**48-port shielded Cat6A patch panel, 19 inch, 1U**

**Who and why**
- Data hall installers end 48 fixed, screened cables in one rack unit. Afterwards, only patch cords move.

**Rack and ports**
- 482.6 x 43.65 mm face; M6 rack screws on 465.1 x 31.75 mm centres; 450 mm between rails.
- At most 100 mm behind the face, cables apart; at most 2.5 kg.
- 48 RJ45 ports to IEC 60603-7, release latches up on both rows.

**Signal and power**
- Category 6A component limits to 500 MHz.
- 0.5 A per contact for Power over Ethernet; 1,000 V between contacts for one minute.
- 750 matings, with under 30 N to plug in.

**Installation**
- Solid 24 to 22 AWG wire, in cables of 6 to 7.5 mm.
- Wired with ordinary 110 or LSA impact tools, whose blow is about 100 N. The panel may be wired in front of the rack, on cable slack.
- One port can be rewired while all cables stay fixed.
- Cable and jack screens reach the rack through less than 0.1 ohm; the site standard asks for a 6 mm2 lead to an M6 rail hole.

**Loads and surroundings**
- 30 N of cable weight per row; a 100 N push by hand anywhere at the rear leaves no permanent bend.
- Indoors, dry, 0 to 50 C. Moulded plastics to UL 94 V-0.

**Business**
- 20,000 panels a year, at a factory cost of 70 euros or less.
- We are a mid-sized maker of network hardware. We have assembly lines, a toolroom, machining, sheet metal, presses and moulding. Suppliers offer die casting, extrusions, plating, painting, circuit boards, springs, cable and fasteners.

**Design reasoning**

## What one rack unit leaves

Between the rails there is 450 mm. A body 448.6 wide with 1.52 mm walls leaves 445.6 inside. One row of 48 ports would get 9.3 mm each, and a port is 11.9 wide, so there are two rows of 24. I set the ports at 18.5 pitch in three groups of eight, 149 apart.

The rear matters more than the front. It has to hold 384 wire terminations, all within reach of an impact tool, and 48 cables of up to 7.5 mm, within 100 mm of depth.

The cables also load the rack screws. With 60 N at the tie points, 83 mm behind the face, and 21 N of panel at about 43 mm, the moment is 5.9 N m. Over 31.75 mm and two sides, that pulls each lower screw with 93 N. The screws don't mind; the sheet around them needs care.

## Where the wires go in

Forks that face rearward are the first option. The inside height of 40.6 mm would hold four fork blocks above each other, 10.1 mm apiece. A block with its cutting ledge is 5.5 wide, which leaves 4.6 between blocks. Even a 6 mm cable would have to pass in front of its neighbours' forks.

The second option is to put all the forks on top of one board. That needs four ranks of blocks instead of two. At 17 mm a rank, the panel grows from 86 to 120 mm deep.

So I put two like decks back to back, one per row, with their forks facing outward. Each deck opens by taking off its cover. The price is that the installer turns the panel over to wire the second row, which the brief's cable slack allows.

Two blocks serve each port, 11 mm apart, with a ledge on the outer side where the tool cuts the wire. Side by side in one rank, neighbouring ports' ledges would overlap by 0.75 mm. Alternating the ports between two ranks leaves at least 16.5 mm between facing ledges. The blocks' port pitch is 17.25 rather than 18.5, because at 18.5 the outermost ledges would come within 0.1 mm of the side walls. As it is, they keep 4.4 mm.

## Stacking half a unit

Each deck has 21.8 mm from the panel's middle to its outside. The floor takes 1.52, the board lies from 4 to 5.6, and the blocks end at 18.1. The cover's sunk ribs come down to 19.3, which leaves 1.2 mm.

The board alone would bend under a 100 N blow. Each block therefore has two pegs that pass through the board and stop 0.1 mm above the steel floor, which takes the rest.

## Gangs or single jacks

Forty-eight separate shielded jacks would be easy to replace, but they mean 48 housings and 48 shells. The cost aim decides for six moulded gangs of eight, each in one folded phosphor bronze shell 0.2 thick.

One housing serves both rows. Its latch notches stay up, and it has a board slot above and below its middle, of which one is used. One board serves both rows as well: the lower row's lies face down, so its pins count the other way. It needs its own wiring label, which isn't in the model yet. Three boards of eight ports in a deck are better than one long one, because a bad joint then costs eight ports and not 24.

## Contacts that start cancelling early

The plug itself couples its pairs. Straight springs would leave all the correction to the board, too far behind the blades for 500 MHz. So pairs 1-2, 4-5 and 7-8 cross over 10.5 to 11 mm behind the face, and copper capacitors in the four-layer board are to do the rest.

The springs are 0.5 mm phosphor bronze, gold plated for 750 matings. At 0.5 A, their arms carry about 2.5 A/mm2 at the narrowest, 0.4 x 0.5 mm where they slant across. Eight of them stand in a small carrier, so that they can be placed and soldered together.

The forks are tinned phosphor bronze with a 0.4 mm slot, for copper of 0.51 to 0.64. They press into plated holes, so no soldering is needed once the plastic blocks are on.

## Holding and earthing the cables

A rigid bar across all cables would rest on the thickest and leave a 6 mm one 1.5 mm loose. I use a spring clamp for each pair of cables, with a separate arch for each. It grips the bared braid and holds it on a nickel-plated steel shelf. The cables' pull goes to T-shaped tie fingers at the shelf's rear edge.

Each jack shell has two tabs that are screwed tight between the front plate's flange and a post. Four sprung lances on the shell press the cover's lip against the flange. A 6 mm2 lead leaves from an M5 screw with a toothed washer. Paint would break this path, so all the sheet steel is plated.

## Steel that carries the load

The front plate is a plain channel of 1.52 mm steel. If the trays hung from it alone, all the cable weight would bend its ears. Each tray therefore has its own half ears behind the plate's, under the same rack screws. The tray's floor steps up to the shelf, which closes the rear and stiffens the sheet.

Plug forces go from the housing into two posts, and from there into tray and flange. The two trays are identical: each floor has three tapped collars and three countersunk holes, which meet when one is turned over.

## Making 20,000 a year

- **Front plate and trays:** laser cutting and a press brake need little tooling, but each tray has 24 fingers and 16 tapped collars. At 40,000 trays a year, progressive dies suit the cost aim better. They ask for one bend radius and reliefs beside the ears.
- **Covers:** blanked from 1 mm steel and formed in one press die, with 45 degree rib walls.
- **Housings, carriers and blocks:** injection moulded in V-0 grades. PBT with 30% glass makes the housings and carriers, and polycarbonate the blocks, which take the blows. Latch shoulders are cored from behind; only the post holes need slides.
- **Shells, contacts, forks and clamps:** progressive dies, with the clamps in 0.3 mm stainless spring steel.
- **Boards:** four-layer FR4, 1.6 mm thick, etched, drilled and plated by a supplier.
- **Bought:** posts, standoffs, clinch nuts, 59 screws, lugs and washer. The countersunk screws have small 5.0 mm heads, and sit flush in the flanges and side walls.

## Order of assembly

1. Clinch posts and standoffs into both trays, and screw the trays back to back.
2. Press the contacts into their carriers, and solder them to the boards.
3. Slide each shell over its housing, and both onto the board's front edge.
4. Add blocks and forks, and test the wiring.
5. Lower three modules over the posts of each deck, and screw down the boards.
6. Slide on the front plate and screw its flanges to the posts.
7. Fit the clamps and the earth lead, then the covers.

## Check against the brief

- **Face, rack holes, rails:** met; 482.6 x 43.65, slots on 465.1 x 31.75, body 448.6.
- **Depth:** met; 86 mm over the tie fingers, with the loose earth lead counted as a cable.
- **Mass:** met; 2.14 kg.
- **48 ports, latches up:** met.
- **Category 6A:** missed so far, and the main risk. I estimate 33.6 dB of near-end crosstalk for the worst pairs at 500 MHz, where TIA-568 needs 34 and IEC 60603-7-51 needs 37, and the estimate is good to about 3 dB. The buyer has yet to say which applies. The board's capacitors must be tuned on measured samples before release, to win at least the missing 0.4 dB, or 3.4 dB by the IEC limit. Return loss and far-end crosstalk still have to be worked out. The model's boards have no copper yet.
- **0.5 A and 1,000 V:** to be tested. The smallest air gap between contacts is about 0.3 mm.
- **750 matings, under 30 N:** to be tested. Eight springs at an estimated 1.3 N press with 10 N in all. A six-way telephone plug would overbend contacts 1 and 8. That stays open: they need more spring travel, unless the buyer rules such plugs out.
- **Wire and cable sizes:** to be tested at the top end. A 22 AWG wire uses all of the fork's estimated spring travel, and a 7.5 mm cable brings the clamp close to its limit. The fork needs longer or slimmer tines, and the clamp's reserve must be worked out.
- **Impact tools:** to be tested beside the walls, where there is only 4.4 mm. If a tool needs more, the outer blocks must move inward.
- **Rewiring one port:** met, with the panel drawn out of the rack; two screws free a cover, and the clamps stay closed.
- **Under 0.1 ohm to the rack:** to be tested. The 6 mm2 lead with its M6 lug is included.
- **Cable weight:** to be tested; I expect about 0.5 mm of sag.
- **100 N by hand:** missed so far by the covers. The trays are to be tested, above all at the shelf's ends, where I estimate the end of the wall's bend at about 200 MPa. Plain DC01 steel would yield there, so both trays are of HC340LA, which yields at 320 MPa or more, 1.6 times that stress. The covers are still of DC01: with the push on a skirt tooth's tip, the stress is highest 7 mm from there, where the tooth is 12 mm wide. 100 x 7 / (12 x 1²/6) gives 350 MPa, so they need stronger steel or stiffer teeth.
- **0 to 50 C, V-0:** the temperatures are met, as both plastics keep their shape above 100 C. V-0 isn't shown until the chosen grades are listed for it at our thinnest walls, under 1 mm.
- **70 euros:** not costed; that must be done before dies are ordered. Shared trays, covers, housings and boards, the gangs and the dies serve it.

design.py (build123d, millimetres) builds the pieces and their assembly, and ends with product, the parts list, where each made piece names the folder of its shop programs. Its other words: bodies: what moves as one, the first standing still; joins: how the copies of a body hold; joints: a tree, each at 0 in the pose drawn; after: joints that move first; stops: copies that meet at the end of a range; cables: drawn only; order: each copy with the way it comes from, and how far; show: about six seconds of the product at work; stands: false if it is held, hung or bolted down; mounted: what a wall, door or bench holds; comes_out: pulls right out; bends: pressed aside as the other moves; carries: the load of its use; yearly: how many are made in a year; spec: the ratings, loads, sizes and flows of such a product; tools: tool points with their payload.

FILE: design.py
"""48-port shielded Cat6A patch panel, 19 inch, 1U. x across, y from the face rearward, z up.
Two like decks lie back to back, one for each row of ports; a deck's heights run outward from the panel's middle."""
from math import radians, tan

from build123d import *


# Front plate: EIA-310 19 inch, 1U
WIDTH, HEIGHT, EAR_R = 482.6, 43.65, 4
RACK_X, RACK_Z, RACK_SLOT = 465.1, 31.75, (10, 7)
T, R = 1.52, 0.76  # steel of plate and trays, and its inner bend radius
BODY = 448.6  # over flanges, walls and covers
FLANGE_Y = 13  # the lower flange is like the upper
RELIEF_W, RELIEF_DEEP = 2.4, 2.4
WINDOW, WINDOW_R = (145.6, 16.5), 1.2
MID = HEIGHT / 2

# Ports: six gangs of eight
PORT_PITCH, GROUP_PITCH, ROW_PITCH = 18.5, 149, 19.5
GROUP_X = [-GROUP_PITCH, 0, GROUP_PITCH]
PORT_X = [(i - 3.5) * PORT_PITCH for i in range(8)]
GAP_X = [(i - 3) * PORT_PITCH for i in range(7)]
SIDES = TOP, BOTTOM = 1, -1
POST_X, POST_Y = GAP_X[1::4], 7  # the screws in the flanges stand clear of the bends
POST_D, POST_H, POST_HOLE = 4.2, 20, 4.4  # each goes into a post that rises from the tray through a gang

# Jack housing, about the middle of its face. Ports to IEC 60603-7 (RJ45)
GANG_W, GANG_H = 144.6, 15.7
GANG_D = 20.6
PORT_W, PORT_H, PORT_D = 11.9, 6.8, 8.7
LATCH_W, NOTCH_W, CATCH_Y = 6.3, 4.06, 2.4
FLOOR, STEP_Z, NOTCH_Z = -3.2, 5.1, 6.8
WALL, BACK_WALL, GAP_W, WEB = 0.9, 1.5, 3.5, 2.4
CHANNEL_W, CHANNEL_TOP, ROOF = 8.9, 0.2, 4.7
COMB_W, COMB_Y, COMB_SLANT = 0.6, (2.2, 3), 0.9  # grooves under the port's floor keep the contacts' tips apart as they sink
DRAFT, PLAY, SHEET_PLAY = 0.5, 0.1, 0.3
BARB, BARB_L = 0.1, 0.8  # what contacts and forks bite into the plastic on each side

# Shield
SHIELD_T, SHIELD_R, SHIELD_D, CORNER_GAP = 0.2, 0.4, 20, 0.8
MOUTH_W, MOUTH_GAP = 13.2, 0.25
FINGER_W, FINGER_L, FINGER_BEND, FINGER_ROOM = 3, 4.9, 85, 0.6  # the plug's shell spreads each by 0.2, with 1.1 N
CURL_L, CURL, FINGER_DRAFT = 0.6, 20, 2
FINGER_Z = FLOOR + PORT_H / 2
BOND_W, BOND_Y, BOND_CUT = 6, (1.7, 9.5), (1.3, 11)  # earth tabs, screwed tight between post and flange
LANCE_W, LANCE_Y, LANCE_CUT, LANCE_RISE = 4, (18, 11), (18.4, 10.2), 15  # springs that press the cover's lip against the flange
LANCE_X, TAB_SLIT = GAP_X[::2], 0.5

# Spring contacts in three ranks; heights are from the port's floor. A plug's blade presses on each with 1.2 to 1.3 N, at 16 to 21 degrees.
# Pairs 1-2, 4-5 and 7-8 cross over just behind the plug, against its crosstalk
PIN_PITCH, PIN_W, PIN_T, PIN_R = 1.02, 0.46, 0.5, 1
PIN_X = [(3.5 - i) * PIN_PITCH for i in range(8)]  # pins 1 to 8
RANKS = NEAR, MIDDLE, FAR = 0, 1, 2
PIN_RANK = {TOP: [(FAR, NEAR, MIDDLE)[i % 3] for i in range(8)], BOTTOM: [(NEAR, FAR, MIDDLE)[i % 3] for i in range(8)]}
PIN_TIP, TIP_W, TIP_L, KNEE_Y, ARM_RISE = (2.6, -0.7), 0.25, 0.6, 6, 10
KNEE_Z = {TOP: (1.05, 1.2, 1.55), BOTTOM: (1.2, 1.35, 1.55)}
RISER_Y, CROSS_Y, CROSS_L = (16.5, 17.65, 18.8), {TOP: 10.3, BOTTOM: 10.8}, 1.8  # so placed that one board suits both rows
DIP = [(2.7, 0), (0, 1.3), (-1.6, 0)]  # behind the crossing, and under the arm's line
ARM_W, ARM_Y, ROOT_W, ROOT_L = (0.62, 0.68, 0.62), 15, (0.62, 0.68, 0.85), (1.2, 0.3)  # wider toward the riser
STEM_W, STEM_H, TAIL_W, TAIL_OUT, CARRIER = 1.1, 1.6, 0.45, 0.8, (10.2, 4.8, 1.4)

# Board for eight ports: its front edge lies in a slot of the housing, its rear is screwed to two standoffs
BOARD_W, BOARD_Y, BOARD_T, BOARD_Z = 142, (11.2, 56.4), 1.6, 4
BOARD_TOP = BOARD_Z + BOARD_T
PIN_HOLE, FORK_HOLE, PEG_HOLE, BOARD_HOLE = 0.85, 1.25, 2.2, 3.2

# IDC blocks and forks for 110 and LSA tools and 24 to 22 AWG wire. The ports alternate between two ranks,
# which leaves room for the tool's cutter and keeps neighbours' pairs apart
IDC_PITCH, IDC_X, IDC_PORT_PITCH, IDC_Y = 3.81, 5.5, 17.25, (30, 47)
IDC_AT = [((i - 3.5) * IDC_PORT_PITCH, IDC_Y[i % 2]) for i in range(8)]
FORK_AT = [(i - 1.5) * IDC_PITCH for i in range(4)]
BLOCK_L, BLOCK_W, BLOCK_H, BLOCK_FLOOR, BLOCK_SEAT, LEDGE = 16.4, 4, 12.5, 1, 2.2, 1.5  # the blade cuts the wire off on the ledge
PEG_AT, PEG_D = [(2.3, -7), (2.3, 7)], 2  # the pegs pass through the board, and take the tool's blow to the tray
WIRE_FLOOR, WIRE_SLOT, WIRE_MOUTH, TOWER_TIP, POCKET, FUNNEL = 7, 1, 2.8, 1.6, (1.3, 3), 0.3
FORK_T, FORK_W, FORK_H, FORK_TIP, FORK_NECK = 0.46, 2.6, 10.3, 2, 1.6
FORK_SLOT, FORK_ROOT, FORK_MOUTH, FORK_LEAD = 0.4, 2.9, 1.2, 1
EYE_W, EYE_END, EYE_SLOT, EYE_L, FORK_TAIL = 1.4, 1.15, 0.38, 2.2, 2.6  # the board's hole squeezes the eye by 0.24
STANDOFF_AT = [(x, IDC_Y[1]) for x, _ in IDC_AT[::6]]

# Covers; the lower one is like the upper
DEPTH, COVER_T, COVER_R = 74, 1, 0.8
LIP_Y, LIP_END, LIP_DROP, JOGGLE_Y, JOGGLE = 10.1, 18, T + PLAY, 14, 30  # the front edge steps down and runs on under the flange
RIB_L, RIB_W, RIB_DEEP, RIB_R, RIB_Y = 414, 8, 1.5, 1.2, (28.5, 52.5)
SIDE_TAB_Y, NOTCH_L = (31, 50), 4.5  # a notch on each side of the tab
NOTCH_DEEP = 4  # past the tab's bend
SIDE_TAB_Z, COVER_SCREW_Z, NUT_HOLE = 9.6, 14.5, 4.2
GATE, LEAD_GATE = 8.5, 7  # the rear skirt's openings for the cables and the earth lead
SIDE_TAB_MID = sum(SIDE_TAB_Y) / 2
COVER_SCREW_Y = SHIELD_T + sum(IDC_Y) / 2  # between the ranks of blocks, where no wire's cut end faces the screw's tip

# Trays and clamps. With its cover off, each deck lies open to the punch-down tool and the screwdriver
INNER = BODY / 2 - T  # inside of a side wall
FLOOR_W, FLOOR_Y, BAY_Y, TONGUE_W = 443, 2, 20, 16  # under the gangs, the floor is a tongue to each post
WALL_Y, WALL_LOW, NOSE_TOP = (6, 55), 2.7, 19.8  # where a wall is bent from the floor; its free lower edge; its top under the flange
WALL_TOP, WALL_END = MID - COVER_T, DEPTH - COVER_T
EAR_INSET = 0.5  # the walls end in ears behind the plate's, which take the cables' weight to the rack screws
STEP_Y, SHELF_Z = 57.5, 8  # the step closes the case at the rear; the cables lie on the shelf
TIE_Y, TIE_STEM, TIE_HEAD, TIE_R = 78, (10, 5), (15, 3), 1
FLOOR_SCREW_X, FLOOR_SCREW_Y = [g + IDC_AT[5][0] for g in GROUP_X], 49  # each tray is screwed to the other
CLAMP_Y, EARTH_X = 67, GROUP_PITCH / 2
CLAMP_T, CLAMP_W, CLAMP_R, ARCH_R = 0.3, 10, 1.2, 2
ARCH_IN, ARCH_TOP, ARCH_H = 5.5, 5, 10.5  # screwed home, an arch springs open over a cable of 6 to 7.5, and grips its braid from both sides
LEAD_IN_Z, LEAD_IN, ARCH_END = 4, 40, 2.6  # the outer leg's flared end rides onto the cable, and presses it on the shelf
M3_HOLE, M3_COLLAR, M5_COLLAR = 3.4, (3, 1.3), (5, 1.6)

# Fasteners: thread, length, head, head's height. The countersunk heads are small ones, whose holes leave the flanges a seat on the posts
CASE_SCREW, PAN_SCREW, EARTH_SCREW = (3, 5, 5, 1.3), (3, 5, 5.6, 2.4), (5, 6, 9.5, 3.7)
CASE_SINK, FLOOR_SINK = (5.6, M3_HOLE), (5.2, M3_HOLE)  # on the floor, the heads stand 0.2 proud
LOCK_WASHER, WASHER_TEETH = (10, 5.3, 0.6), 12
LUG_T, LUG_L, LUG_TUBE, LUG_BORE, LUG_BARREL = 1.7, 23, 5.5, 3.8, 8
PANEL_LUG, RACK_LUG = (5.3, 9.5), (6.4, 10)  # hole, palm
LEAD_END, LEAD_LOOP = (215, 76, MID - SHELF_Z + T), 40  # the lead's free end lies between the shelves until it goes to the rack

ALL_PORT_X, ALL_CLAMP_X, ALL_POST_X = ([g + x for g in GROUP_X for x in places] for places in (PORT_X, GAP_X[::2], POST_X))
ALL_STANDOFFS = [(g + x, y + SHIELD_T) for g in GROUP_X for x, y in STANDOFF_AT]
GANG_POST_Y = POST_Y - SHIELD_T
ON_BASE = (Align.CENTER, Align.CENTER, Align.MIN)
ON_EDGE = (Align.CENTER, Align.MIN)


def slope(degrees):
    return tan(radians(degrees))


def front(y):
    """A sketch plane (x, z) at depth y; negative amounts extrude rearward."""
    return Plane.XZ.offset(-y)


# Middle lines of the bent sections: (u, v), or (u, v, inner radius) at a bend
PLATE_LINE = [(FLANGE_Y, T / 2), (T / 2, T / 2, R), (T / 2, HEIGHT - T / 2, R), (FLANGE_Y, HEIGHT - T / 2)]
TRAY_LINE = [(FLOOR_Y, T / 2), (STEP_Y + T / 2, T / 2, R), (STEP_Y + T / 2, SHELF_Z - T / 2, R), (TIE_Y, SHELF_Z - T / 2)]
WALL_LINE = [(FLOOR_W / 2, T / 2), (INNER + T / 2, T / 2, R), (INNER + T / 2, WALL_LOW)]
EAR_LINE = [(INNER + T / 2, 3 * T), (INNER + T / 2, 1.5 * T, R), (BODY / 2 + 1.5 * R, 1.5 * T)]
COVER_MID, SIDE_TAB_X = MID - COVER_T / 2, INNER - SHEET_PLAY / 2
COVER_LINE = [(LIP_Y, COVER_MID - LIP_DROP), (JOGGLE_Y, COVER_MID - LIP_DROP, COVER_R), (JOGGLE_Y + LIP_DROP / slope(JOGGLE), COVER_MID, COVER_R),
              (DEPTH - COVER_T / 2, COVER_MID, COVER_R), (DEPTH - COVER_T / 2, SHELF_Z)]
SIDE_TAB_LINE = [(BODY / 2 - NOTCH_DEEP, COVER_MID), (SIDE_TAB_X - COVER_T / 2, COVER_MID, COVER_R), (SIDE_TAB_X - COVER_T / 2, SIDE_TAB_Z)]
SKIN, BOND_Z = (GANG_H + SHIELD_T) / 2, (POST_H + MID - T - ROW_PITCH) / 2
SHIELD_LINE, SHIELD_END_LINE = ([(-s, SHIELD_D), (-s, -SHIELD_T / 2, SHIELD_R), (s, -SHIELD_T / 2, SHIELD_R), (s, SHIELD_D)]
                                for s in (SKIN, (GANG_W + SHIELD_T) / 2))
BOND_LINE = [(BOND_CUT[0], SKIN), (BOND_Y[0], SKIN, SHIELD_R), (BOND_Y[0] + BOND_Z - SKIN, BOND_Z, SHIELD_R), (BOND_Y[1], BOND_Z)]
LANCE_LINE = [(LANCE_CUT[0], SKIN), (LANCE_Y[0], SKIN, SHIELD_R), (LANCE_Y[1], SKIN + (LANCE_Y[0] - LANCE_Y[1]) * slope(LANCE_RISE))]
SHIELD_TABS = [(POST_X, BOND_W, BOND_LINE, BOND_CUT), (LANCE_X, LANCE_W, LANCE_LINE, LANCE_CUT)]
FINGER_X = MOUTH_W / 2 - (SHIELD_R + SHIELD_T / 2) * slope(FINGER_BEND / 2)
CREST_X, CREST_Y = FINGER_X - FINGER_L / slope(FINGER_BEND), FINGER_L - SHIELD_T / 2
FINGER_LINE = [(MOUTH_W / 2 + 1, -SHIELD_T / 2), (FINGER_X, -SHIELD_T / 2, SHIELD_R), (CREST_X, CREST_Y, SHIELD_R),
               (CREST_X + CURL_L * slope(CURL), CREST_Y + CURL_L)]
ARCH_Z, ARCH_OUT = ARCH_H + CLAMP_T / 2, ARCH_IN + ARCH_TOP
HALF_CLAMP = [(ARCH_IN, CLAMP_T / 2, CLAMP_R), (ARCH_IN, ARCH_Z, ARCH_R), (ARCH_OUT, ARCH_Z, ARCH_R), (ARCH_OUT, LEAD_IN_Z, CLAMP_R),
              (ARCH_OUT + (LEAD_IN_Z - ARCH_END) / slope(LEAD_IN), ARCH_END)]
CLAMP_LINE = [(-u, *rest) for u, *rest in HALF_CLAMP[::-1]] + HALF_CLAMP


def section(line, thickness):
    """The section of a sheet that is bent along a middle line."""
    with BuildSketch() as sketch:
        with BuildLine():
            FilletPolyline(*[p[:2] for p in line], radius=[p[2] + thickness / 2 for p in line[1:-1]])
        trace(line_width=thickness)
    return sketch.sketch


def rounded(corners):
    """A face from its corners: (u, v), or (u, v, radius)."""
    with BuildSketch() as sketch:
        Polygon(*[p[:2] for p in corners], align=None)
        for u, v, radius in [p for p in corners if len(p) == 3]:
            fillet(sketch.vertices().sort_by_distance((u, v))[0], radius)
    return sketch.sketch


def countersink(head, hole, thickness):
    """A 90 degree countersunk hole, from z = 0 down."""
    with BuildPart() as cutter:
        with BuildSketch(Plane.XZ):
            Polygon((0, 0), (0, -thickness), (hole / 2, -thickness), (hole / 2, (hole - head) / 2), (head / 2, 0), align=None)
        revolve(axis=Axis.Z)
    return cutter.part


def side_plane(x, y, z):
    """A plane on a side face, looking outward."""
    return Plane((x, y, z), x_dir=(0, 1, 0), z_dir=(x, 0, 0))


def make_front_plate():
    with BuildPart() as plate:
        with BuildSketch(Plane.YZ):
            add(section(PLATE_LINE, T))
        extrude(amount=BODY / 2, both=True)
        with BuildSketch(front(0)):  # face and ears
            with Locations((0, MID)):
                RectangleRounded(WIDTH, HEIGHT, EAR_R)
                with GridLocations(0, HEIGHT, 1, 2):
                    Rectangle(BODY, 2 * RELIEF_DEEP, mode=Mode.SUBTRACT)
                with GridLocations(BODY + RELIEF_W, HEIGHT, 2, 2):
                    RectangleRounded(RELIEF_W, 2 * RELIEF_DEEP, R, mode=Mode.SUBTRACT)
                Rectangle(BODY, HEIGHT - 2 * (T + R))
        extrude(amount=-T)
        with BuildSketch(front(0)):
            with Locations((0, MID)):
                with GridLocations(RACK_X, RACK_Z, 2, 2):
                    SlotOverall(*RACK_SLOT)
                with GridLocations(GROUP_PITCH, ROW_PITCH, 3, 2):
                    RectangleRounded(*WINDOW, WINDOW_R)
        extrude(amount=-T, mode=Mode.SUBTRACT)
        with Locations(*on_decks(FLANGE_SCREWS)):
            add(countersink(*CASE_SINK, T), mode=Mode.SUBTRACT)
    return plate.part


def tie_edge():
    """Corners of the shelf's rear edge from left to right, with a T finger for each cable's tie."""
    neck, end = TIE_Y + TIE_STEM[1], TIE_Y + TIE_STEM[1] + TIE_HEAD[1]
    half = [(TIE_STEM[0] / 2, TIE_Y), (TIE_STEM[0] / 2, neck), (TIE_HEAD[0] / 2, neck), (TIE_HEAD[0] / 2, end)]
    return [p for x in ALL_PORT_X for p in [(x - u, y) for u, y in half] + [(x + u, y) for u, y in half[::-1]]]


def bays():
    """From x to x, where the floor is cut back between two tongues."""
    return [(a + TONGUE_W / 2, b - TONGUE_W / 2) for a, b in zip(ALL_POST_X, ALL_POST_X[1:])]


def wall_corners():
    """A side wall as (y, z), from its rear edge forward over the top to the ear's bend."""
    nose = EAR_LINE[0][1]
    return [(WALL_END, WALL_LOW, TIE_R), (WALL_END, WALL_TOP, TIE_R), (LIP_END - TIE_R, WALL_TOP), (JOGGLE_Y, NOSE_TOP), (nose, NOSE_TOP), (nose, WALL_LOW)]


def ear_corners():
    """A wall's ear as (x, z), from the top down."""
    root, shoulder, end, top = EAR_LINE[-1][0], BODY / 2 + RELIEF_W, WIDTH / 2 - EAR_INSET, MID - EAR_INSET
    return [(root, NOSE_TOP), (shoulder, NOSE_TOP), (shoulder, top, TIE_R), (end, top, EAR_R - EAR_INSET), (end, WALL_LOW, TIE_R), (root, WALL_LOW)]


def make_tray():
    with BuildPart() as tray:
        with BuildSketch(front(WALL_Y[0])):  # the right wall: its bend, its sheet and its ear
            add(section(WALL_LINE, T))
        extrude(amount=WALL_Y[0] - WALL_Y[1])
        with BuildSketch(Plane.YZ.offset(INNER)):
            add(rounded(wall_corners()))
        extrude(amount=T)
        with BuildSketch(Plane.XY.offset(WALL_LOW)):
            add(section(EAR_LINE, T))
        extrude(amount=NOSE_TOP - WALL_LOW)
        with BuildSketch(front(T)):
            add(rounded(ear_corners()[::-1]))
            with Locations((RACK_X / 2, RACK_Z / 2)):
                SlotOverall(*RACK_SLOT, mode=Mode.SUBTRACT)
        extrude(amount=-T)
        mirror(about=Plane.YZ)
        with BuildSketch(Plane.YZ):  # floor, step and shelf
            add(section(TRAY_LINE, T))
        extrude(amount=FLOOR_W / 2, both=True)
        with BuildSketch(Plane.XY.offset(SHELF_Z)) as fingers:
            Polygon((FLOOR_W / 2, DEPTH), (FLOOR_W / 2, TIE_Y), *tie_edge()[::-1], (-FLOOR_W / 2, TIE_Y), (-FLOOR_W / 2, DEPTH), align=None)
            fillet([v for v in fingers.vertices() if abs(v.X) < FLOOR_W / 2 - PLAY], TIE_R)
        extrude(amount=-T)
        with BuildSketch():
            for left, right in bays():
                with Locations(((left + right) / 2, 0)):
                    RectangleRounded(right - left, 2 * BAY_Y, EAR_R)
            with Locations(*POSTS, *STANDOFFS):
                Circle(POST_D / 2)
        extrude(amount=T, mode=Mode.SUBTRACT)
        under = Pos(0, CLAMP_Y, SHELF_Z - T) * DOWN
        for (thread, height), places in ((M3_COLLAR, [Pos(x, 0, 0) * under for x in ALL_CLAMP_X]), (M5_COLLAR, [Pos(EARTH_X, 0, 0) * under]),
                                         (M3_COLLAR, [Pos(-x, FLOOR_SCREW_Y, T) for x in FLOOR_SCREW_X])):
            with Locations(*places):  # collars, drawn and tapped
                Cylinder((thread + T) / 2, height, align=ON_BASE)
                Cylinder(thread / 2, 2 * max(T, height), mode=Mode.SUBTRACT)
        for sink, places in ((CASE_SINK, COVER_SCREWS), (FLOOR_SINK, FLOOR_SCREWS)):
            with Locations(*places):
                add(countersink(*sink, T), mode=Mode.SUBTRACT)
    return tray.part


def make_cover():
    with BuildPart() as cover:
        with BuildSketch(Plane.YZ):  # lip, top and rear skirt
            add(section(COVER_LINE, COVER_T))
        extrude(amount=BODY / 2, both=True)
        with BuildSketch(Plane.XY.offset(MID)):
            with Locations((0, SIDE_TAB_MID)), GridLocations(BODY, 0, 2, 1):
                RectangleRounded(2 * NOTCH_DEEP, SIDE_TAB_Y[1] - SIDE_TAB_Y[0] + 2 * NOTCH_L, COVER_R)
            with GridLocations(BODY, 0, 2, 1):  # the lip goes between the walls
                RectangleRounded(2 * (T + SHEET_PLAY), 2 * LIP_END, COVER_R)
        extrude(amount=-COVER_T - LIP_DROP, mode=Mode.SUBTRACT)
        with BuildSketch(front(DEPTH)):  # the teeth between the cables stand on the shelf
            with Locations(*[(x, SHELF_Z) for x in ALL_PORT_X]):
                SlotOverall(2 * GATE, GATE, rotation=90)
            with Locations((EARTH_X, SHELF_Z)):
                Rectangle(PORT_PITCH, 2 * LEAD_GATE)
        extrude(amount=COVER_T, mode=Mode.SUBTRACT)
        with BuildSketch(front(SIDE_TAB_Y[0])):
            add(section(SIDE_TAB_LINE, COVER_T))
            mirror(about=Plane.YZ)
        extrude(amount=SIDE_TAB_Y[0] - SIDE_TAB_Y[1])
        inner, outer = RIB_R, RIB_R + COVER_T
        for z, wider, mode, radii in ((WALL_TOP, 2 * COVER_T * slope(45 / 2), Mode.ADD, (outer, inner)), (MID, 0, Mode.SUBTRACT, (inner, outer))):
            with BuildSketch(Plane.XY.offset(z)):  # sunk ribs: the underside, then the groove
                with Locations(*[(0, y) for y in RIB_Y]):
                    SlotOverall(RIB_L + wider, RIB_W + wider)
            extrude(amount=-RIB_DEEP, taper=45, mode=mode)
            for level, radius in zip((z - RIB_DEEP, z), radii):
                rims = cover.edges().filter_by_position(Axis.Z, level - 0.01, level + 0.01)
                fillet([e for e in rims if abs(e.center().X) < RIB_L / 2 + 2 and RIB_Y[0] - RIB_W < e.center().Y < RIB_Y[1] + RIB_W], radius)
        with Locations(*COVER_NUTS):
            Cylinder(NUT_HOLE / 2, 2 * COVER_T, mode=Mode.SUBTRACT)
    return cover.part


def make_cable_clamp():
    with BuildPart() as clamp:
        with BuildSketch(Plane.XZ):
            add(section(CLAMP_LINE, CLAMP_T))
        extrude(amount=CLAMP_W / 2, both=True)
        Hole(M3_HOLE / 2)
    return clamp.part

def face_cores():
    """What is hollowed from the face: room for the plugs, their latches and the shield's fingers, and pockets before the posts."""
    grow, ports = 2 * PORT_D * slope(DRAFT), [(x, FINGER_Z) for x in PORT_X]
    with BuildPart() as cores:
        for size, depth, draft in (((PORT_W + grow, PORT_H + grow), PORT_D, DRAFT),
                                   ((MOUTH_W, FINGER_W + 2 * FINGER_ROOM), FINGER_L + CURL_L + FINGER_ROOM, FINGER_DRAFT)):
            with BuildSketch(front(0)):
                with Locations(*ports):
                    Rectangle(*size)
            extrude(amount=-depth, taper=draft)
        with BuildSketch(front(0)):
            with Locations(*[(x, 0) for x in PORT_X]):
                Rectangle(LATCH_W, STEP_Z, align=ON_EDGE)
                Rectangle(NOTCH_W, NOTCH_Z, align=ON_EDGE)
        extrude(amount=-CATCH_Y)
        with BuildSketch(front(0)):
            with Locations(*[(x, 0) for x in POST_X]):
                Rectangle(GAP_W, GANG_H - 2 * BACK_WALL)
        extrude(amount=POST_HOLE / 2 + BACK_WALL - GANG_POST_Y, taper=DRAFT)
    return cores.part


def make_jack_housing():
    top, slot = GANG_H / 2 - WALL, (ROW_PITCH / 2 - BOARD_TOP - 2 * PLAY, ROW_PITCH / 2 - BOARD_Z + 2 * PLAY)
    cores = [  # from behind: places, width, bottom, top, and the depth of the tip
        (PORT_X, LATCH_W + 2 * GANG_D * slope(DRAFT), CHANNEL_TOP - 1, top, CATCH_Y),  # latch and plug nose
        (PORT_X, PORT_W, ROOF, top, CATCH_Y),
        (PORT_X, CHANNEL_W + 2 * GANG_D * slope(DRAFT), -top, CHANNEL_TOP, COMB_Y[1] + COMB_SLANT),  # contacts
        (PORT_X, PORT_W, -top, top, PORT_D + BACK_WALL),  # risers and carrier
        *[([0], BOARD_W + 4 * PLAY, *sorted(side * z for z in slot), BOARD_Y[0] - PLAY) for side in SIDES],  # the board of either row
        *[(places, GAP_W, *sorted((side * WEB / 2, side * top)), tip) for side in SIDES  # between the ports
          for places, tip in (([x for x in GAP_X if x not in POST_X], BACK_WALL), (POST_X, GANG_POST_Y + POST_HOLE / 2 + BACK_WALL))]]
    rear = GANG_W / 2 - GANG_D * slope(DRAFT)
    with BuildPart() as housing:
        with BuildSketch():
            Polygon((-GANG_W / 2, 0), (GANG_W / 2, 0), (rear, GANG_D), (-rear, GANG_D), align=None)
        extrude(amount=GANG_H / 2, both=True)
        chamfer(housing.edges().group_by(Axis.Y)[0], SHIELD_R)
        with Locations(*[(x, GANG_POST_Y) for x in POST_X]):
            Cylinder(POST_HOLE / 2, GANG_H, mode=Mode.SUBTRACT)
        add(face_cores(), mode=Mode.SUBTRACT)
        for places, width, z0, z1, tip in cores:
            with BuildSketch(front(GANG_D)):
                with Locations(*[(x, z0) for x in places]):
                    Rectangle(width, z1 - z0, align=ON_EDGE)
            extrude(amount=GANG_D - tip, taper=DRAFT, mode=Mode.SUBTRACT)
        for places, width, y in ((PORT_X, CHANNEL_W, COMB_Y[1]), ([port + x for port in PORT_X for x in PIN_X], COMB_W, COMB_Y[0])):
            with BuildSketch(*[Plane.YZ.offset(x) for x in places]):  # the comb's slanted face, then its grooves
                Polygon((y, FLOOR), (y + COMB_SLANT, 2 * PLAY - top), (KNEE_Y, 2 * PLAY - top), (KNEE_Y, 0), (y, 0), align=None)
            extrude(amount=width / 2, both=True, mode=Mode.SUBTRACT)
    return housing.part


def mouth_corners():
    """The right half of a port's opening in the shield, from the bottom up, as (x, z)."""
    roof, step = FLOOR + PORT_H + MOUTH_GAP, STEP_Z + MOUTH_GAP
    latch, notch = LATCH_W / 2 + MOUTH_GAP, NOTCH_W / 2 + MOUTH_GAP
    return [(MOUTH_W / 2, FLOOR - MOUTH_GAP), (MOUTH_W / 2, roof), (latch, roof), (latch, step), (notch, step), (notch, NOTCH_Z + PLAY)]


def make_jack_shield(side):
    """Its tabs and lances stand on the side toward the plate's flange; the posts enter from the other."""
    with BuildPart() as shield:
        with BuildSketch(Plane.ZY):
            add(section(SHIELD_LINE, SHIELD_T))
        extrude(amount=GANG_W / 2 - CORNER_GAP, both=True)
        with BuildSketch():
            add(section(SHIELD_END_LINE, SHIELD_T))
        extrude(amount=GANG_H / 2 - CORNER_GAP, both=True)
        for places, width, line, cut in SHIELD_TABS:
            with BuildSketch():
                with Locations(*[(x, sum(cut) / 2) for x in places]):
                    Rectangle(width + 2 * TAB_SLIT, abs(cut[1] - cut[0]))
            extrude(amount=side * GANG_H, mode=Mode.SUBTRACT)
            with BuildSketch(*[Plane.YZ.offset(x) for x in places]):
                add(section([(y, side * z, *r) for y, z, *r in line], SHIELD_T))
            extrude(amount=width / 2, both=True)
        for d, z in ((M3_HOLE, BOND_Z), (POST_HOLE + 2 * PLAY, -SKIN)):
            with Locations(*[(x, GANG_POST_Y, side * z) for x in POST_X]):
                Cylinder(d / 2, 2 * SHIELD_T, mode=Mode.SUBTRACT)
        with BuildSketch(front(0)):
            with Locations(*[(x, 0) for x in PORT_X]):
                Polygon(*mouth_corners(), *[(-x, z) for x, z in mouth_corners()[::-1]], align=None)
        extrude(amount=SHIELD_T, mode=Mode.SUBTRACT)
        finger = section(FINGER_LINE, SHIELD_T)
        with BuildSketch(Plane.XY.offset(FINGER_Z - FINGER_W / 2)):
            with Locations(*[(x, 0) for x in PORT_X]):
                add([finger, finger.mirror(Plane.YZ)])
        extrude(amount=FINGER_W)
    return shield.part


def crossing(side, rank):
    """How far a contact steps aside on its way to the riser."""
    return side * (MIDDLE - rank) * PIN_PITCH


def over_board(side, height):
    """A height over the board as z from the port's floor. The upper row's board lies under its contacts, the lower row's over them."""
    return side * (BOARD_TOP + height - ROW_PITCH / 2) - FLOOR


def contact_line(side, rank):
    """Riser, arm and tip, as the contact stands with no plug in. The near rank dips under the far one where they cross."""
    def on_arm(y, lower=0):
        return y, KNEE_Z[side][rank] + (y - KNEE_Y) * slope(ARM_RISE) - lower, PIN_R
    dip = [on_arm(CROSS_Y[side] + y, lower) for y, lower in DIP] if rank == NEAR else []
    return [(RISER_Y[rank], over_board(side, STEM_H)), on_arm(RISER_Y[rank]), *dip, on_arm(KNEE_Y), PIN_TIP]


def arm_plan(side, rank):
    """The arm from above, from its tip to the riser: y, the x of its middle, and its width."""
    x, riser, cross = crossing(side, rank), RISER_Y[rank], CROSS_Y[side] - CROSS_L / 2
    return [(PIN_TIP[0] - PLAY, 0, TIP_W), (PIN_TIP[0] + TIP_L, 0, PIN_W), (cross, 0, PIN_W), (cross + CROSS_L, x, PIN_W), (ARM_Y, x, ARM_W[rank]),
            (riser - ROOT_L[0], x, ARM_W[rank]), (riser - ROOT_L[1], x, ROOT_W[rank]), (riser + PIN_T, x, ROOT_W[rank])]


def stem_corners():
    """The right edge of a contact's solder tail and barbed stem as (x, height over the board)."""
    end, side = -BOARD_T - TAIL_OUT, STEM_W / 2
    return [(TIP_W / 2, end), (TAIL_W / 2, end + TIP_L), (TAIL_W / 2, 0), (side + BARB, BARB_L), (side, BARB_L), (side, STEM_H)]


def make_contact(side, rank):
    """x from the plug's blade, y from the housing's face, z from the port's floor."""
    plan, stem = arm_plan(side, rank), stem_corners() + [(-x, h) for x, h in stem_corners()[::-1]]
    with BuildPart() as contact:
        with BuildSketch(Plane.YZ):
            add(section(contact_line(side, rank), PIN_T))
        extrude(amount=2 * PIN_PITCH, both=True)
        with BuildSketch():
            Polygon(*[(x + w / 2, y) for y, x, w in plan], *[(x - w / 2, y) for y, x, w in plan[::-1]], align=None)
        extrude(amount=GANG_H, both=True, mode=Mode.INTERSECT)
        with BuildSketch(front(RISER_Y[rank])):
            Polygon(*[(crossing(side, rank) + x, over_board(side, h)) for x, h in stem], align=None)
        extrude(amount=PIN_T / 2, both=True)
    return contact.part


PIN_AT = [(x + crossing(TOP, rank), RISER_Y[rank]) for x, rank in zip(PIN_X, PIN_RANK[TOP])]  # turned over, the lower row's are the same


def make_contact_carrier():
    """Stands on the board, and holds a port's eight contacts by their stems."""
    with BuildPart() as carrier:
        with BuildSketch():
            with Locations((0, RISER_Y[MIDDLE])):
                RectangleRounded(*CARRIER[:2], WALL / 2)
            with Locations(*PIN_AT):
                Rectangle(STEM_W, PIN_T, mode=Mode.SUBTRACT)
        extrude(amount=CARRIER[2])
    return carrier.part


def make_idc_block():
    """Stands on z = 0, its four ways along y; the wires' ends leave toward +x."""
    with BuildPart() as block:
        with BuildSketch():
            Rectangle(BLOCK_W, BLOCK_L)
        extrude(amount=BLOCK_H, taper=DRAFT)
        with BuildSketch():
            Rectangle(BLOCK_W / 2 + LEDGE, BLOCK_L, align=(Align.MIN, Align.CENTER))
        extrude(amount=WIRE_FLOOR, taper=DRAFT)
        with BuildSketch():
            with Locations(*PEG_AT):
                Circle(PEG_D / 2)
        extrude(amount=T + PLAY - BOARD_TOP, taper=DRAFT)
        neck, knee = WIRE_SLOT / 2 + PLAY, BLOCK_H - TOWER_TIP
        half = [(WIRE_SLOT / 2, WIRE_FLOOR), (neck, knee), (WIRE_MOUTH / 2, BLOCK_H)]
        with BuildSketch(Plane.YZ):  # wire slots between pointed towers
            with Locations(*[(y, 0) for y in FORK_AT]):
                Polygon(*half, *[(-y, z) for y, z in half[::-1]], align=None)
        extrude(amount=BLOCK_W, both=True, mode=Mode.SUBTRACT)
        for size, floor, draft in ((POCKET, BLOCK_SEAT, DRAFT), ((FORK_T, FORK_W), BLOCK_FLOOR, 0), ((FORK_T, FORK_NECK), 0, 0)):
            with BuildSketch(Plane.XY.offset(BLOCK_H)):  # room for the tines, the fork's seat, its neck
                with Locations(*[(0, y) for y in FORK_AT]):
                    Rectangle(*size)
            extrude(amount=floor - BLOCK_H, taper=draft, mode=Mode.SUBTRACT)
        with BuildSketch(Plane.XY.offset(BLOCK_SEAT)):  # a funnel leads the fork's tail into its seat
            with Locations(*[(0, y) for y in FORK_AT]):
                Rectangle(FORK_T + 2 * FUNNEL, FORK_W)
        extrude(amount=-FUNNEL, taper=45, mode=Mode.SUBTRACT)
    return block.part


def fork_corners():
    """The right half of a fork as (y, z): press-fit eye, shoulders on the board and the block, barb, tine and slot."""
    side, barb = FORK_W / 2, BLOCK_FLOOR + BARB_L
    return [(FORK_T / 2, -FORK_TAIL), (EYE_END / 2, -BOARD_T - PLAY), (EYE_W / 2, -0.7 * BOARD_T), (EYE_W / 2, -0.3 * BOARD_T), (EYE_END / 2, 0),
            (FORK_NECK / 2, 0), (FORK_NECK / 2, BLOCK_FLOOR), (side, BLOCK_FLOOR), (side + BARB, barb), (side, barb),
            (side, FORK_ROOT), (FORK_TIP / 2, FORK_H), (FORK_MOUTH / 2, FORK_H), (FORK_SLOT / 2, FORK_H - FORK_LEAD), (FORK_SLOT / 2, FORK_ROOT)]


def make_idc_fork():
    with BuildPart() as fork:
        with BuildSketch(Plane.YZ.offset(-FORK_T / 2)):
            Polygon(*fork_corners(), *[(-y, z) for y, z in fork_corners()[::-1]], align=None)
            with Locations((0, FORK_ROOT)):
                Circle(FORK_SLOT / 2, mode=Mode.SUBTRACT)
            with Locations((0, -BOARD_T / 2)):
                SlotOverall(EYE_L, EYE_SLOT, rotation=90, mode=Mode.SUBTRACT)
        extrude(amount=FORK_T)
    return fork.part


BOARD_BLOCKS = [Pos(x, y) * Rot(0, 0, turn) * Pos(IDC_X, 0) for x, y in IDC_AT for turn in (0, 180)]


def make_board():
    """x and y as for the housing. Carriers and IDC blocks stand on its top."""
    holes = {PIN_HOLE: [(port + x, y) for port in PORT_X for x, y in PIN_AT], BOARD_HOLE: STANDOFF_AT,
             FORK_HOLE: [block * Pos(0, y) for block in BOARD_BLOCKS for y in FORK_AT], PEG_HOLE: [block * Pos(at) for block in BOARD_BLOCKS for at in PEG_AT]}
    with BuildPart() as board:
        with BuildSketch():
            with Locations((0, BOARD_Y[0])):
                Rectangle(BOARD_W, BOARD_Y[1] - BOARD_Y[0], align=ON_EDGE)
            for d, places in holes.items():
                with Locations(*places):
                    Circle(d / 2, mode=Mode.SUBTRACT)
        extrude(amount=BOARD_T)
    return board.part


def make_screw(d, length, head, head_h, sunk=True):
    """A cross-recessed screw: countersunk flush with z = 0, or with a pan head on it."""
    with BuildPart() as screw:
        if sunk:
            with BuildSketch(Plane.XZ):
                Polygon((0, 0), (0, -length), (d / 2, -length), (d / 2, -head_h), (head / 2, (head - d) / 2 - head_h), (head / 2, 0), align=None)
            revolve(axis=Axis.Z)
        else:
            Cylinder(head / 2, head_h, align=ON_BASE)
            fillet(screw.edges().sort_by(Axis.Z)[-1], head_h / 2)
            Cylinder(d / 2, length, align=(Align.CENTER, Align.CENTER, Align.MAX))
        with BuildSketch(Plane.XY.offset(0 if sunk else head_h)):
            Rectangle(0.9 * d, d / 4)
            Rectangle(d / 4, 0.9 * d)
        extrude(amount=-d / 3, mode=Mode.SUBTRACT)
    return screw.part


def seated(screw, sink):
    """How far a head's cone lets it into a countersink."""
    return Pos(0, 0, screw[3] - (sink[0] - screw[0]) / 2)


def make_ring_lug(hole, palm):
    """A tube, pressed flat at one end; the wire leaves along x."""
    end = LUG_L - palm / 2
    with BuildPart() as lug:
        with BuildSketch():
            Circle(palm / 2)
            Rectangle(palm / 2, palm, align=(Align.MIN, Align.CENTER))
            Circle(hole / 2, mode=Mode.SUBTRACT)
        extrude(amount=LUG_T)
        for x, width, height, radius in ((palm / 2, palm, LUG_T, LUG_T / 5), (end - LUG_BARREL, LUG_TUBE, LUG_TUBE, 0.49 * LUG_TUBE)):
            with BuildSketch(Plane.YZ.offset(x)):
                RectangleRounded(width, height, radius, align=ON_EDGE)
        loft()
        with BuildSketch(Plane.YZ.offset(end)):
            with Locations((0, LUG_TUBE / 2)):
                Circle(LUG_TUBE / 2)
                Circle(LUG_BORE / 2, mode=Mode.SUBTRACT)
        extrude(amount=-LUG_BARREL)
    return lug.part


def make_clinch_nut():
    with BuildPart() as nut:
        Cylinder(6.3 / 2, 1.5, align=ON_BASE)
        Cylinder(NUT_HOLE / 2, 2 * 0.9)
        Hole(3 / 2)
    return nut.part


def make_standoff(length):
    with BuildPart() as standoff:
        Cylinder(POST_D / 2, length, align=ON_BASE)
        Hole(3 / 2)
    return standoff.part


def make_lock_washer(outer, bore, thickness):
    """As it lies under the screw's head, its teeth pressed flat."""
    with BuildPart() as washer:
        with BuildSketch():
            Circle(outer / 2)
            Circle(bore / 2, mode=Mode.SUBTRACT)
            with PolarLocations(outer / 2, WASHER_TEETH):
                Rectangle((outer - bore) / 2, thickness, mode=Mode.SUBTRACT)
        extrude(amount=thickness)
    return washer.part


def on_decks(places):
    """Places on a deck: the upper deck's, then the lower one's."""
    return [deck * place for deck in DECKS for place in places]


def contact_places(side, rank):
    return [Pos(port + x, SHIELD_T, MID + side * ROW_PITCH / 2 + FLOOR) for port in ALL_PORT_X for x, r in zip(PIN_X, PIN_RANK[side]) if r == rank]


DOWN = Rot(180, 0, 0)
DECKS = [Pos(0, 0, MID), Pos(0, 0, MID) * Rot(0, 180, 0)]
POSTS, STANDOFFS = [Pos(x, POST_Y) for x in ALL_POST_X], [Pos(at) for at in ALL_STANDOFFS]
FLANGE_SCREWS = [post * Pos(0, 0, MID) for post in POSTS]
FLOOR_SCREWS = [Pos(x, FLOOR_SCREW_Y, T) for x in FLOOR_SCREW_X]
COVER_SCREWS = [side_plane(s * BODY / 2, COVER_SCREW_Y, COVER_SCREW_Z).location for s in (-1, 1)]
COVER_NUTS = [place * Pos(0, 0, SIDE_TAB_X - COVER_T - BODY / 2) * DOWN for place in COVER_SCREWS]
CLAMPS = [Pos(x, CLAMP_Y, SHELF_Z) for x in ALL_CLAMP_X]
GANGS = [Pos(x, SHIELD_T, MID + side * ROW_PITCH / 2) for side in SIDES for x in GROUP_X]
BOARDS = [deck * Pos(side * x, SHIELD_T, BOARD_Z) for side, deck in zip(SIDES, DECKS) for x in GROUP_X]
CARRIERS = [board * Pos(side * x, 0, BOARD_T) for side, row in zip(SIDES, (BOARDS[:3], BOARDS[3:])) for board in row for x in PORT_X]
BLOCKS = [board * Pos(0, 0, BOARD_T) * block for board in BOARDS for block in BOARD_BLOCKS]
EARTH = DECKS[1] * Pos(EARTH_X, CLAMP_Y, SHELF_Z) * Rot(0, 0, 90)

if __name__ == "__main__":
    tray, cover, housing, carrier, board = make_tray(), make_cover(), make_jack_housing(), make_contact_carrier(), make_board()
    shield = {side: make_jack_shield(side) for side in SIDES}
    contact = {(side, rank): make_contact(side, rank) for side in SIDES for rank in RANKS}
    block, fork, clamp = make_idc_block(), make_idc_fork(), make_cable_clamp()
    nut, post, standoff = make_clinch_nut(), make_standoff(POST_H), make_standoff(BOARD_Z)
    case_screw, pan_screw = make_screw(*CASE_SCREW), make_screw(*PAN_SCREW, sunk=False)
    sunk = on_decks(COVER_SCREWS) + on_decks(FLANGE_SCREWS) + [place * seated(CASE_SCREW, FLOOR_SINK) for place in on_decks(FLOOR_SCREWS)]
    assembly = Compound(children=[
        make_front_plate(),  # Front plate-1
        *[deck * tray for deck in DECKS],  # Tray
        *[deck * cover for deck in DECKS],  # Cover
        *[place * housing for place in GANGS],  # Jack housing
        *[place * shield[TOP] for place in GANGS[:3]],  # Upper jack shield
        *[place * shield[BOTTOM] for place in GANGS[3:]],  # Lower jack shield
        *[place * carrier for place in CARRIERS],  # Contact carrier
        *[place * contact[TOP, NEAR] for place in contact_places(TOP, NEAR)],  # Upper near contact
        *[place * contact[TOP, MIDDLE] for place in contact_places(TOP, MIDDLE)],  # Upper middle contact
        *[place * contact[TOP, FAR] for place in contact_places(TOP, FAR)],  # Upper far contact
        *[place * contact[BOTTOM, NEAR] for place in contact_places(BOTTOM, NEAR)],  # Lower near contact
        *[place * contact[BOTTOM, MIDDLE] for place in contact_places(BOTTOM, MIDDLE)],  # Lower middle contact
        *[place * contact[BOTTOM, FAR] for place in contact_places(BOTTOM, FAR)],  # Lower far contact
        *[place * board for place in BOARDS],  # Board
        *[place * block for place in BLOCKS],  # IDC block
        *[place * Pos(0, y, 0) * fork for place in BLOCKS for y in FORK_AT],  # IDC fork
        *[place * clamp for place in on_decks(CLAMPS)],  # Cable clamp
        *[place * Pos(0, 0, CLAMP_T) * pan_screw for place in on_decks(CLAMPS)],  # Clamp screw
        *[place * Pos(0, 0, BOARD_TOP) * pan_screw for place in on_decks(STANDOFFS)],  # Board screw
        *[place * case_screw for place in sunk],  # Case screw
        *[place * post for place in on_decks(POSTS)],  # Post
        *[place * standoff for place in on_decks(STANDOFFS)],  # Standoff
        *[place * nut for place in on_decks(COVER_NUTS)],  # Clinch nut
        EARTH * make_ring_lug(*PANEL_LUG),  # Panel lug-1
        EARTH * Pos(0, 0, LUG_T) * make_lock_washer(*LOCK_WASHER),  # Lock washer-1
        EARTH * Pos(0, 0, LUG_T + LOCK_WASHER[2]) * make_screw(*EARTH_SCREW, sunk=False),  # Earth screw-1
        Pos(LEAD_END) * Rot(0, 0, 180) * make_ring_lug(*RACK_LUG),  # Rack lug-1
    ])


def copies(name, count, first=0):
    return [f"{name}-{first + i + 1}" for i in range(count)]


def made(folder, material, finish, **more):
    return {"folder": folder, "material": material, "finish": finish, **more}


def put(names, way, travel):
    return {"put": names, "from": way, "travel": travel}

FRONT, REAR, ABOVE, BELOW, LEFT, RIGHT = [0, -1, 0], [0, 1, 0], [0, 0, 1], [0, 0, -1], [-1, 0, 0], [1, 0, 0]
ROWS, RANK_NAMES, OUTWARD = ("Upper", "Lower"), ("near", "middle", "far"), (ABOVE, BELOW)
COVER_JOINTS, UNDONE, DRAWN_BACK = ("upper cover", "lower cover"), 12 * 360, 66
SCREW_JOINTS, SCREW_WAYS = ("upper left screw", "upper right screw", "lower right screw", "lower left screw"), (LEFT, RIGHT, RIGHT, LEFT)
SHIELDS = [name for row in ROWS for name in copies(f"{row} jack shield", 3)]
LEAD_Z = MID - SHELF_Z - LUG_TUBE / 2, LEAD_END[2] + LUG_TUBE / 2


def contacts(port):
    counts = [PIN_RANK[TOP].count(rank) for rank in RANKS]
    return [c for name, n in zip(RANK_NAMES, counts) for c in copies(f"{ROWS[port // 24]} {name} contact", n, n * (port % 24))]


def module_steps(m):
    """One board with its eight sets of contacts, its gang and its sixteen IDC blocks."""
    out, steps = OUTWARD[m // 3], [{"put": [f"Board-{m + 1}"]}]
    for p in range(8 * m, 8 * m + 8):
        steps += [{"group": f"insert {p + 1}", "steps": [{"put": [f"Contact carrier-{p + 1}"]}, put(contacts(p), out, 5)]}, put([f"@insert {p + 1}"], out, 5)]
    return steps + [{"group": f"gang {m + 1}", "steps": [{"put": [f"Jack housing-{m + 1}"]}, put([SHIELDS[m]], FRONT, 22)]}, put([f"@gang {m + 1}"], FRONT, 22),
                    put(copies("IDC block", 16, 16 * m), out, 6), put(copies("IDC fork", 64, 64 * m), out, 16)]


def tray_steps(d):
    return [{"put": [f"Tray-{d + 1}"]}, put(copies("Post", 6, 6 * d) + copies("Standoff", 6, 6 * d), OUTWARD[1 - d], 22)]


def cover_steps(d):
    nuts = [put([f"Clinch nut-{n + 1}"], [-v for v in SCREW_WAYS[n]], 5) for n in (2 * d, 2 * d + 1)]
    return [{"group": COVER_JOINTS[d], "steps": [{"put": [f"Cover-{d + 1}"]}, *nuts]}, put([f"@{COVER_JOINTS[d]}"], REAR, 80),
            *[put([f"Case screw-{n + 1}"], SCREW_WAYS[n], 8) for n in (2 * d, 2 * d + 1)]]


product = {
    "name": "48-port shielded Cat6A patch panel, 19 inch, 1U",
    "yearly": 20000,
    "pieces": {
        "Front plate": made("front_plate", "steel DC01", "nickel"),
        "Tray": made("tray", "steel HC340LA", "nickel"),  # a push on the shelf's ends would bend DC01 for good
        "Cover": made("cover", "steel DC01", "nickel"),
        "Cable clamp": made("cable_clamp", "stainless spring steel 301", "stainless steel", flexible=True),
        "Jack housing": made("jack_housing", "PBT-GF30 V0", "black plastic"),
        # only their fingers and lances spring
        **{f"{row} jack shield": made(f"{row.lower()}_shield", "phosphor bronze", "nickel", flexible=True) for row in ROWS},
        "Contact carrier": made("contact_carrier", "PBT-GF30 V0", "black plastic"),
        **{f"{row} {rank} contact": made(f"{row.lower()}_{rank}_contact", "phosphor bronze", "gold", flexible=True) for row in ROWS for rank in RANK_NAMES},
        "Board": made("board", "FR4", "green"),
        "IDC block": made("idc_block", "PC V0", "white plastic"),
        "IDC fork": made("idc_fork", "phosphor bronze", "tin", flexible=True),  # its tines and its eye spring
        "Clamp screw": {"bought": "ISO7045 M3x5"},
        "Board screw": {"bought": "ISO7045 M3x5"},
        "Earth screw": {"bought": "ISO7045 M5x6"},
        "Post": {"bought": "STANDOFF M3x20"},
        "Standoff": {"bought": "STANDOFF M3x4"},
        "Clinch nut": {"bought": "CLINCH M3"},
        "Case screw": {"bought": "countersunk screw M3x5, small head 5.0, 90 degrees, cross recess", "material": "mild steel", "finish": "zinc steel",
                       "threads": [{"male": True, "d": CASE_SCREW[0], "pitch": 0.5, "from": [0, 0, -CASE_SCREW[3]], "to": [0, 0, -CASE_SCREW[1]]}]},
        "Lock washer": {"bought": "toothed lock washer M5, DIN 6798 A, 5.3 x 10 x 0.6", "material": "zinc steel", "finish": "zinc steel"},
        "Panel lug": {"bought": "bare ring terminal 6 mm2, M5", "material": "copper, tinned", "finish": "tin"},
        "Rack lug": {"bought": "bare ring terminal 6 mm2, M6", "material": "copper, tinned", "finish": "tin"},
    },
    "bodies": {"panel": [], **{name: [f"Cover-{d + 1}", *copies("Clinch nut", 2, 2 * d)] for d, name in enumerate(COVER_JOINTS)},
               **{name: [f"Case screw-{n + 1}"] for n, name in enumerate(SCREW_JOINTS)}},
    "joints": [  # the clamps are also unscrewed when the panel is wired
        *[{"name": name, "type": "slide", "on": "panel", "moves": name, "at": list((deck * Pos(0, COVER_SCREW_Y, MID)).position), "axis": REAR,
           "range": [0, DRAWN_BACK], "comes_out": True, "after": dict.fromkeys(SCREW_JOINTS[2 * d:2 * d + 2], UNDONE)}
          for d, (name, deck) in enumerate(zip(COVER_JOINTS, DECKS))],
        *[{"name": name, "type": "screw", "on": COVER_JOINTS[n // 2], "moves": name, "at": list(place.position), "axis": SCREW_WAYS[n], "pitch": 0.5,
           "range": [0, UNDONE], "comes_out": True} for n, (name, place) in enumerate(zip(SCREW_JOINTS, on_decks(COVER_SCREWS)))],
    ],
    "stops": [{"joint": name, "at": 0, "between": [f"Cover-{d + 1}", f"Tray-{d + 1}"]} for d, name in enumerate(COVER_JOINTS)],
    "bends": [[shield, f"Cover-{m // 3 + 1}"] for m, shield in enumerate(SHIELDS)],
    "show": [{"move": dict.fromkeys(SCREW_JOINTS, UNDONE), "seconds": 1.2}, {"move": dict.fromkeys(COVER_JOINTS, DRAWN_BACK), "seconds": 2},
             {"move": dict.fromkeys(COVER_JOINTS, 0), "seconds": 1.6}, {"move": dict.fromkeys(SCREW_JOINTS, 0), "seconds": 1.2}],
    "joins": [  # contacts and forks are barbed into the plastic; posts, standoffs and nuts are clinched
        *[[c, f"Contact carrier-{p + 1}", "press"] for p in range(48) for c in contacts(p)],
        *[[c, f"Board-{p // 8 + 1}", "solder"] for p in range(48) for c in contacts(p)],
        *[[f"IDC fork-{f + 1}", f"IDC block-{f // 4 + 1}", "press"] for f in range(384)],
        *[[f"IDC fork-{f + 1}", f"Board-{f // 64 + 1}", "press"] for f in range(384)],
        *[[f"{name}-{n + 1}", f"Tray-{n // 6 + 1}", "press"] for name in ("Post", "Standoff") for n in range(12)],
        *[[f"Clinch nut-{n + 1}", f"Cover-{n // 2 + 1}", "press"] for n in range(4)],
        ["Rack lug-1", "Tray-2", "rests"],
    ],
    "cables": [{"d": 5, "finish": "#7fae2b plastic",  # earth lead of 6 mm2, crimped into both lugs
                "through": [["panel", [-EARTH_X, CLAMP_Y + LUG_L - PANEL_LUG[1] / 2, LEAD_Z[0]], REAR],
                            ["panel", [LEAD_LOOP - EARTH_X, DEPTH + LEAD_LOOP, LEAD_Z[1]], RIGHT],
                            ["panel", [LEAD_END[0] - LUG_L + RACK_LUG[1] / 2, LEAD_END[1], LEAD_Z[1]], RIGHT]]}],
    "order": [
        *tray_steps(0), {"group": "lower tray", "steps": tray_steps(1)}, put(["@lower tray"], BELOW, 10),
        *[put(copies("Case screw", 3, 16 + 3 * d), out, 8) for d, out in enumerate(OUTWARD)],
        *[step for m in range(6) for step in ({"group": f"module {m + 1}", "steps": module_steps(m)}, put([f"@module {m + 1}"], OUTWARD[m // 3], 22))],
        *[put(copies("Board screw", 6, 6 * d), out, 20) for d, out in enumerate(OUTWARD)],
        put(["Front plate-1"], FRONT, 16),
        *[put(copies(name, count, first + count * d), out, 16) for d, out in enumerate(OUTWARD)
          for name, count, first in (("Case screw", 6, 4), ("Cable clamp", 12, 0), ("Clamp screw", 12, 0))],
        *[put([f"{name}-1"], BELOW, 16) for name in ("Panel lug", "Lock washer", "Earth screw")], put(["Rack lug-1"], REAR, 20),
        *cover_steps(0), *cover_steps(1),
    ],
    "carries": [{"on": [tray], "newtons": 30} for tray in copies("Tray", 2)],  # the first metres of 24 cables on each
    "stands": False,
    "mounted": ["Front plate-1", *copies("Tray", 2)],  # the same four rack screws clamp the ears of all three
    "spec": {
        "size": [WIDTH, None, HEIGHT], "grams": 2140, "volts": 48,
        "mates": [["Front plate-1", "rack 19 1U"], ["Jack housing-1", "RJ45 jack"], ["Jack housing-4", "RJ45 jack"]],
        "swap": {"pull": FRONT, "grip": "Front plate-1", "tools": True},
        "loads": [{"on": "Jack housing-2", "newtons": 30, "way": REAR}, {"on": "IDC block-24", "newtons": 100, "way": BELOW}],  # a plug; the punch-down tool
        "amps": dict.fromkeys([f"{row} {rank} contact-1" for row in ROWS for rank in RANK_NAMES] + ["IDC fork-1"], 0.5),  # Power over Ethernet
    },
}
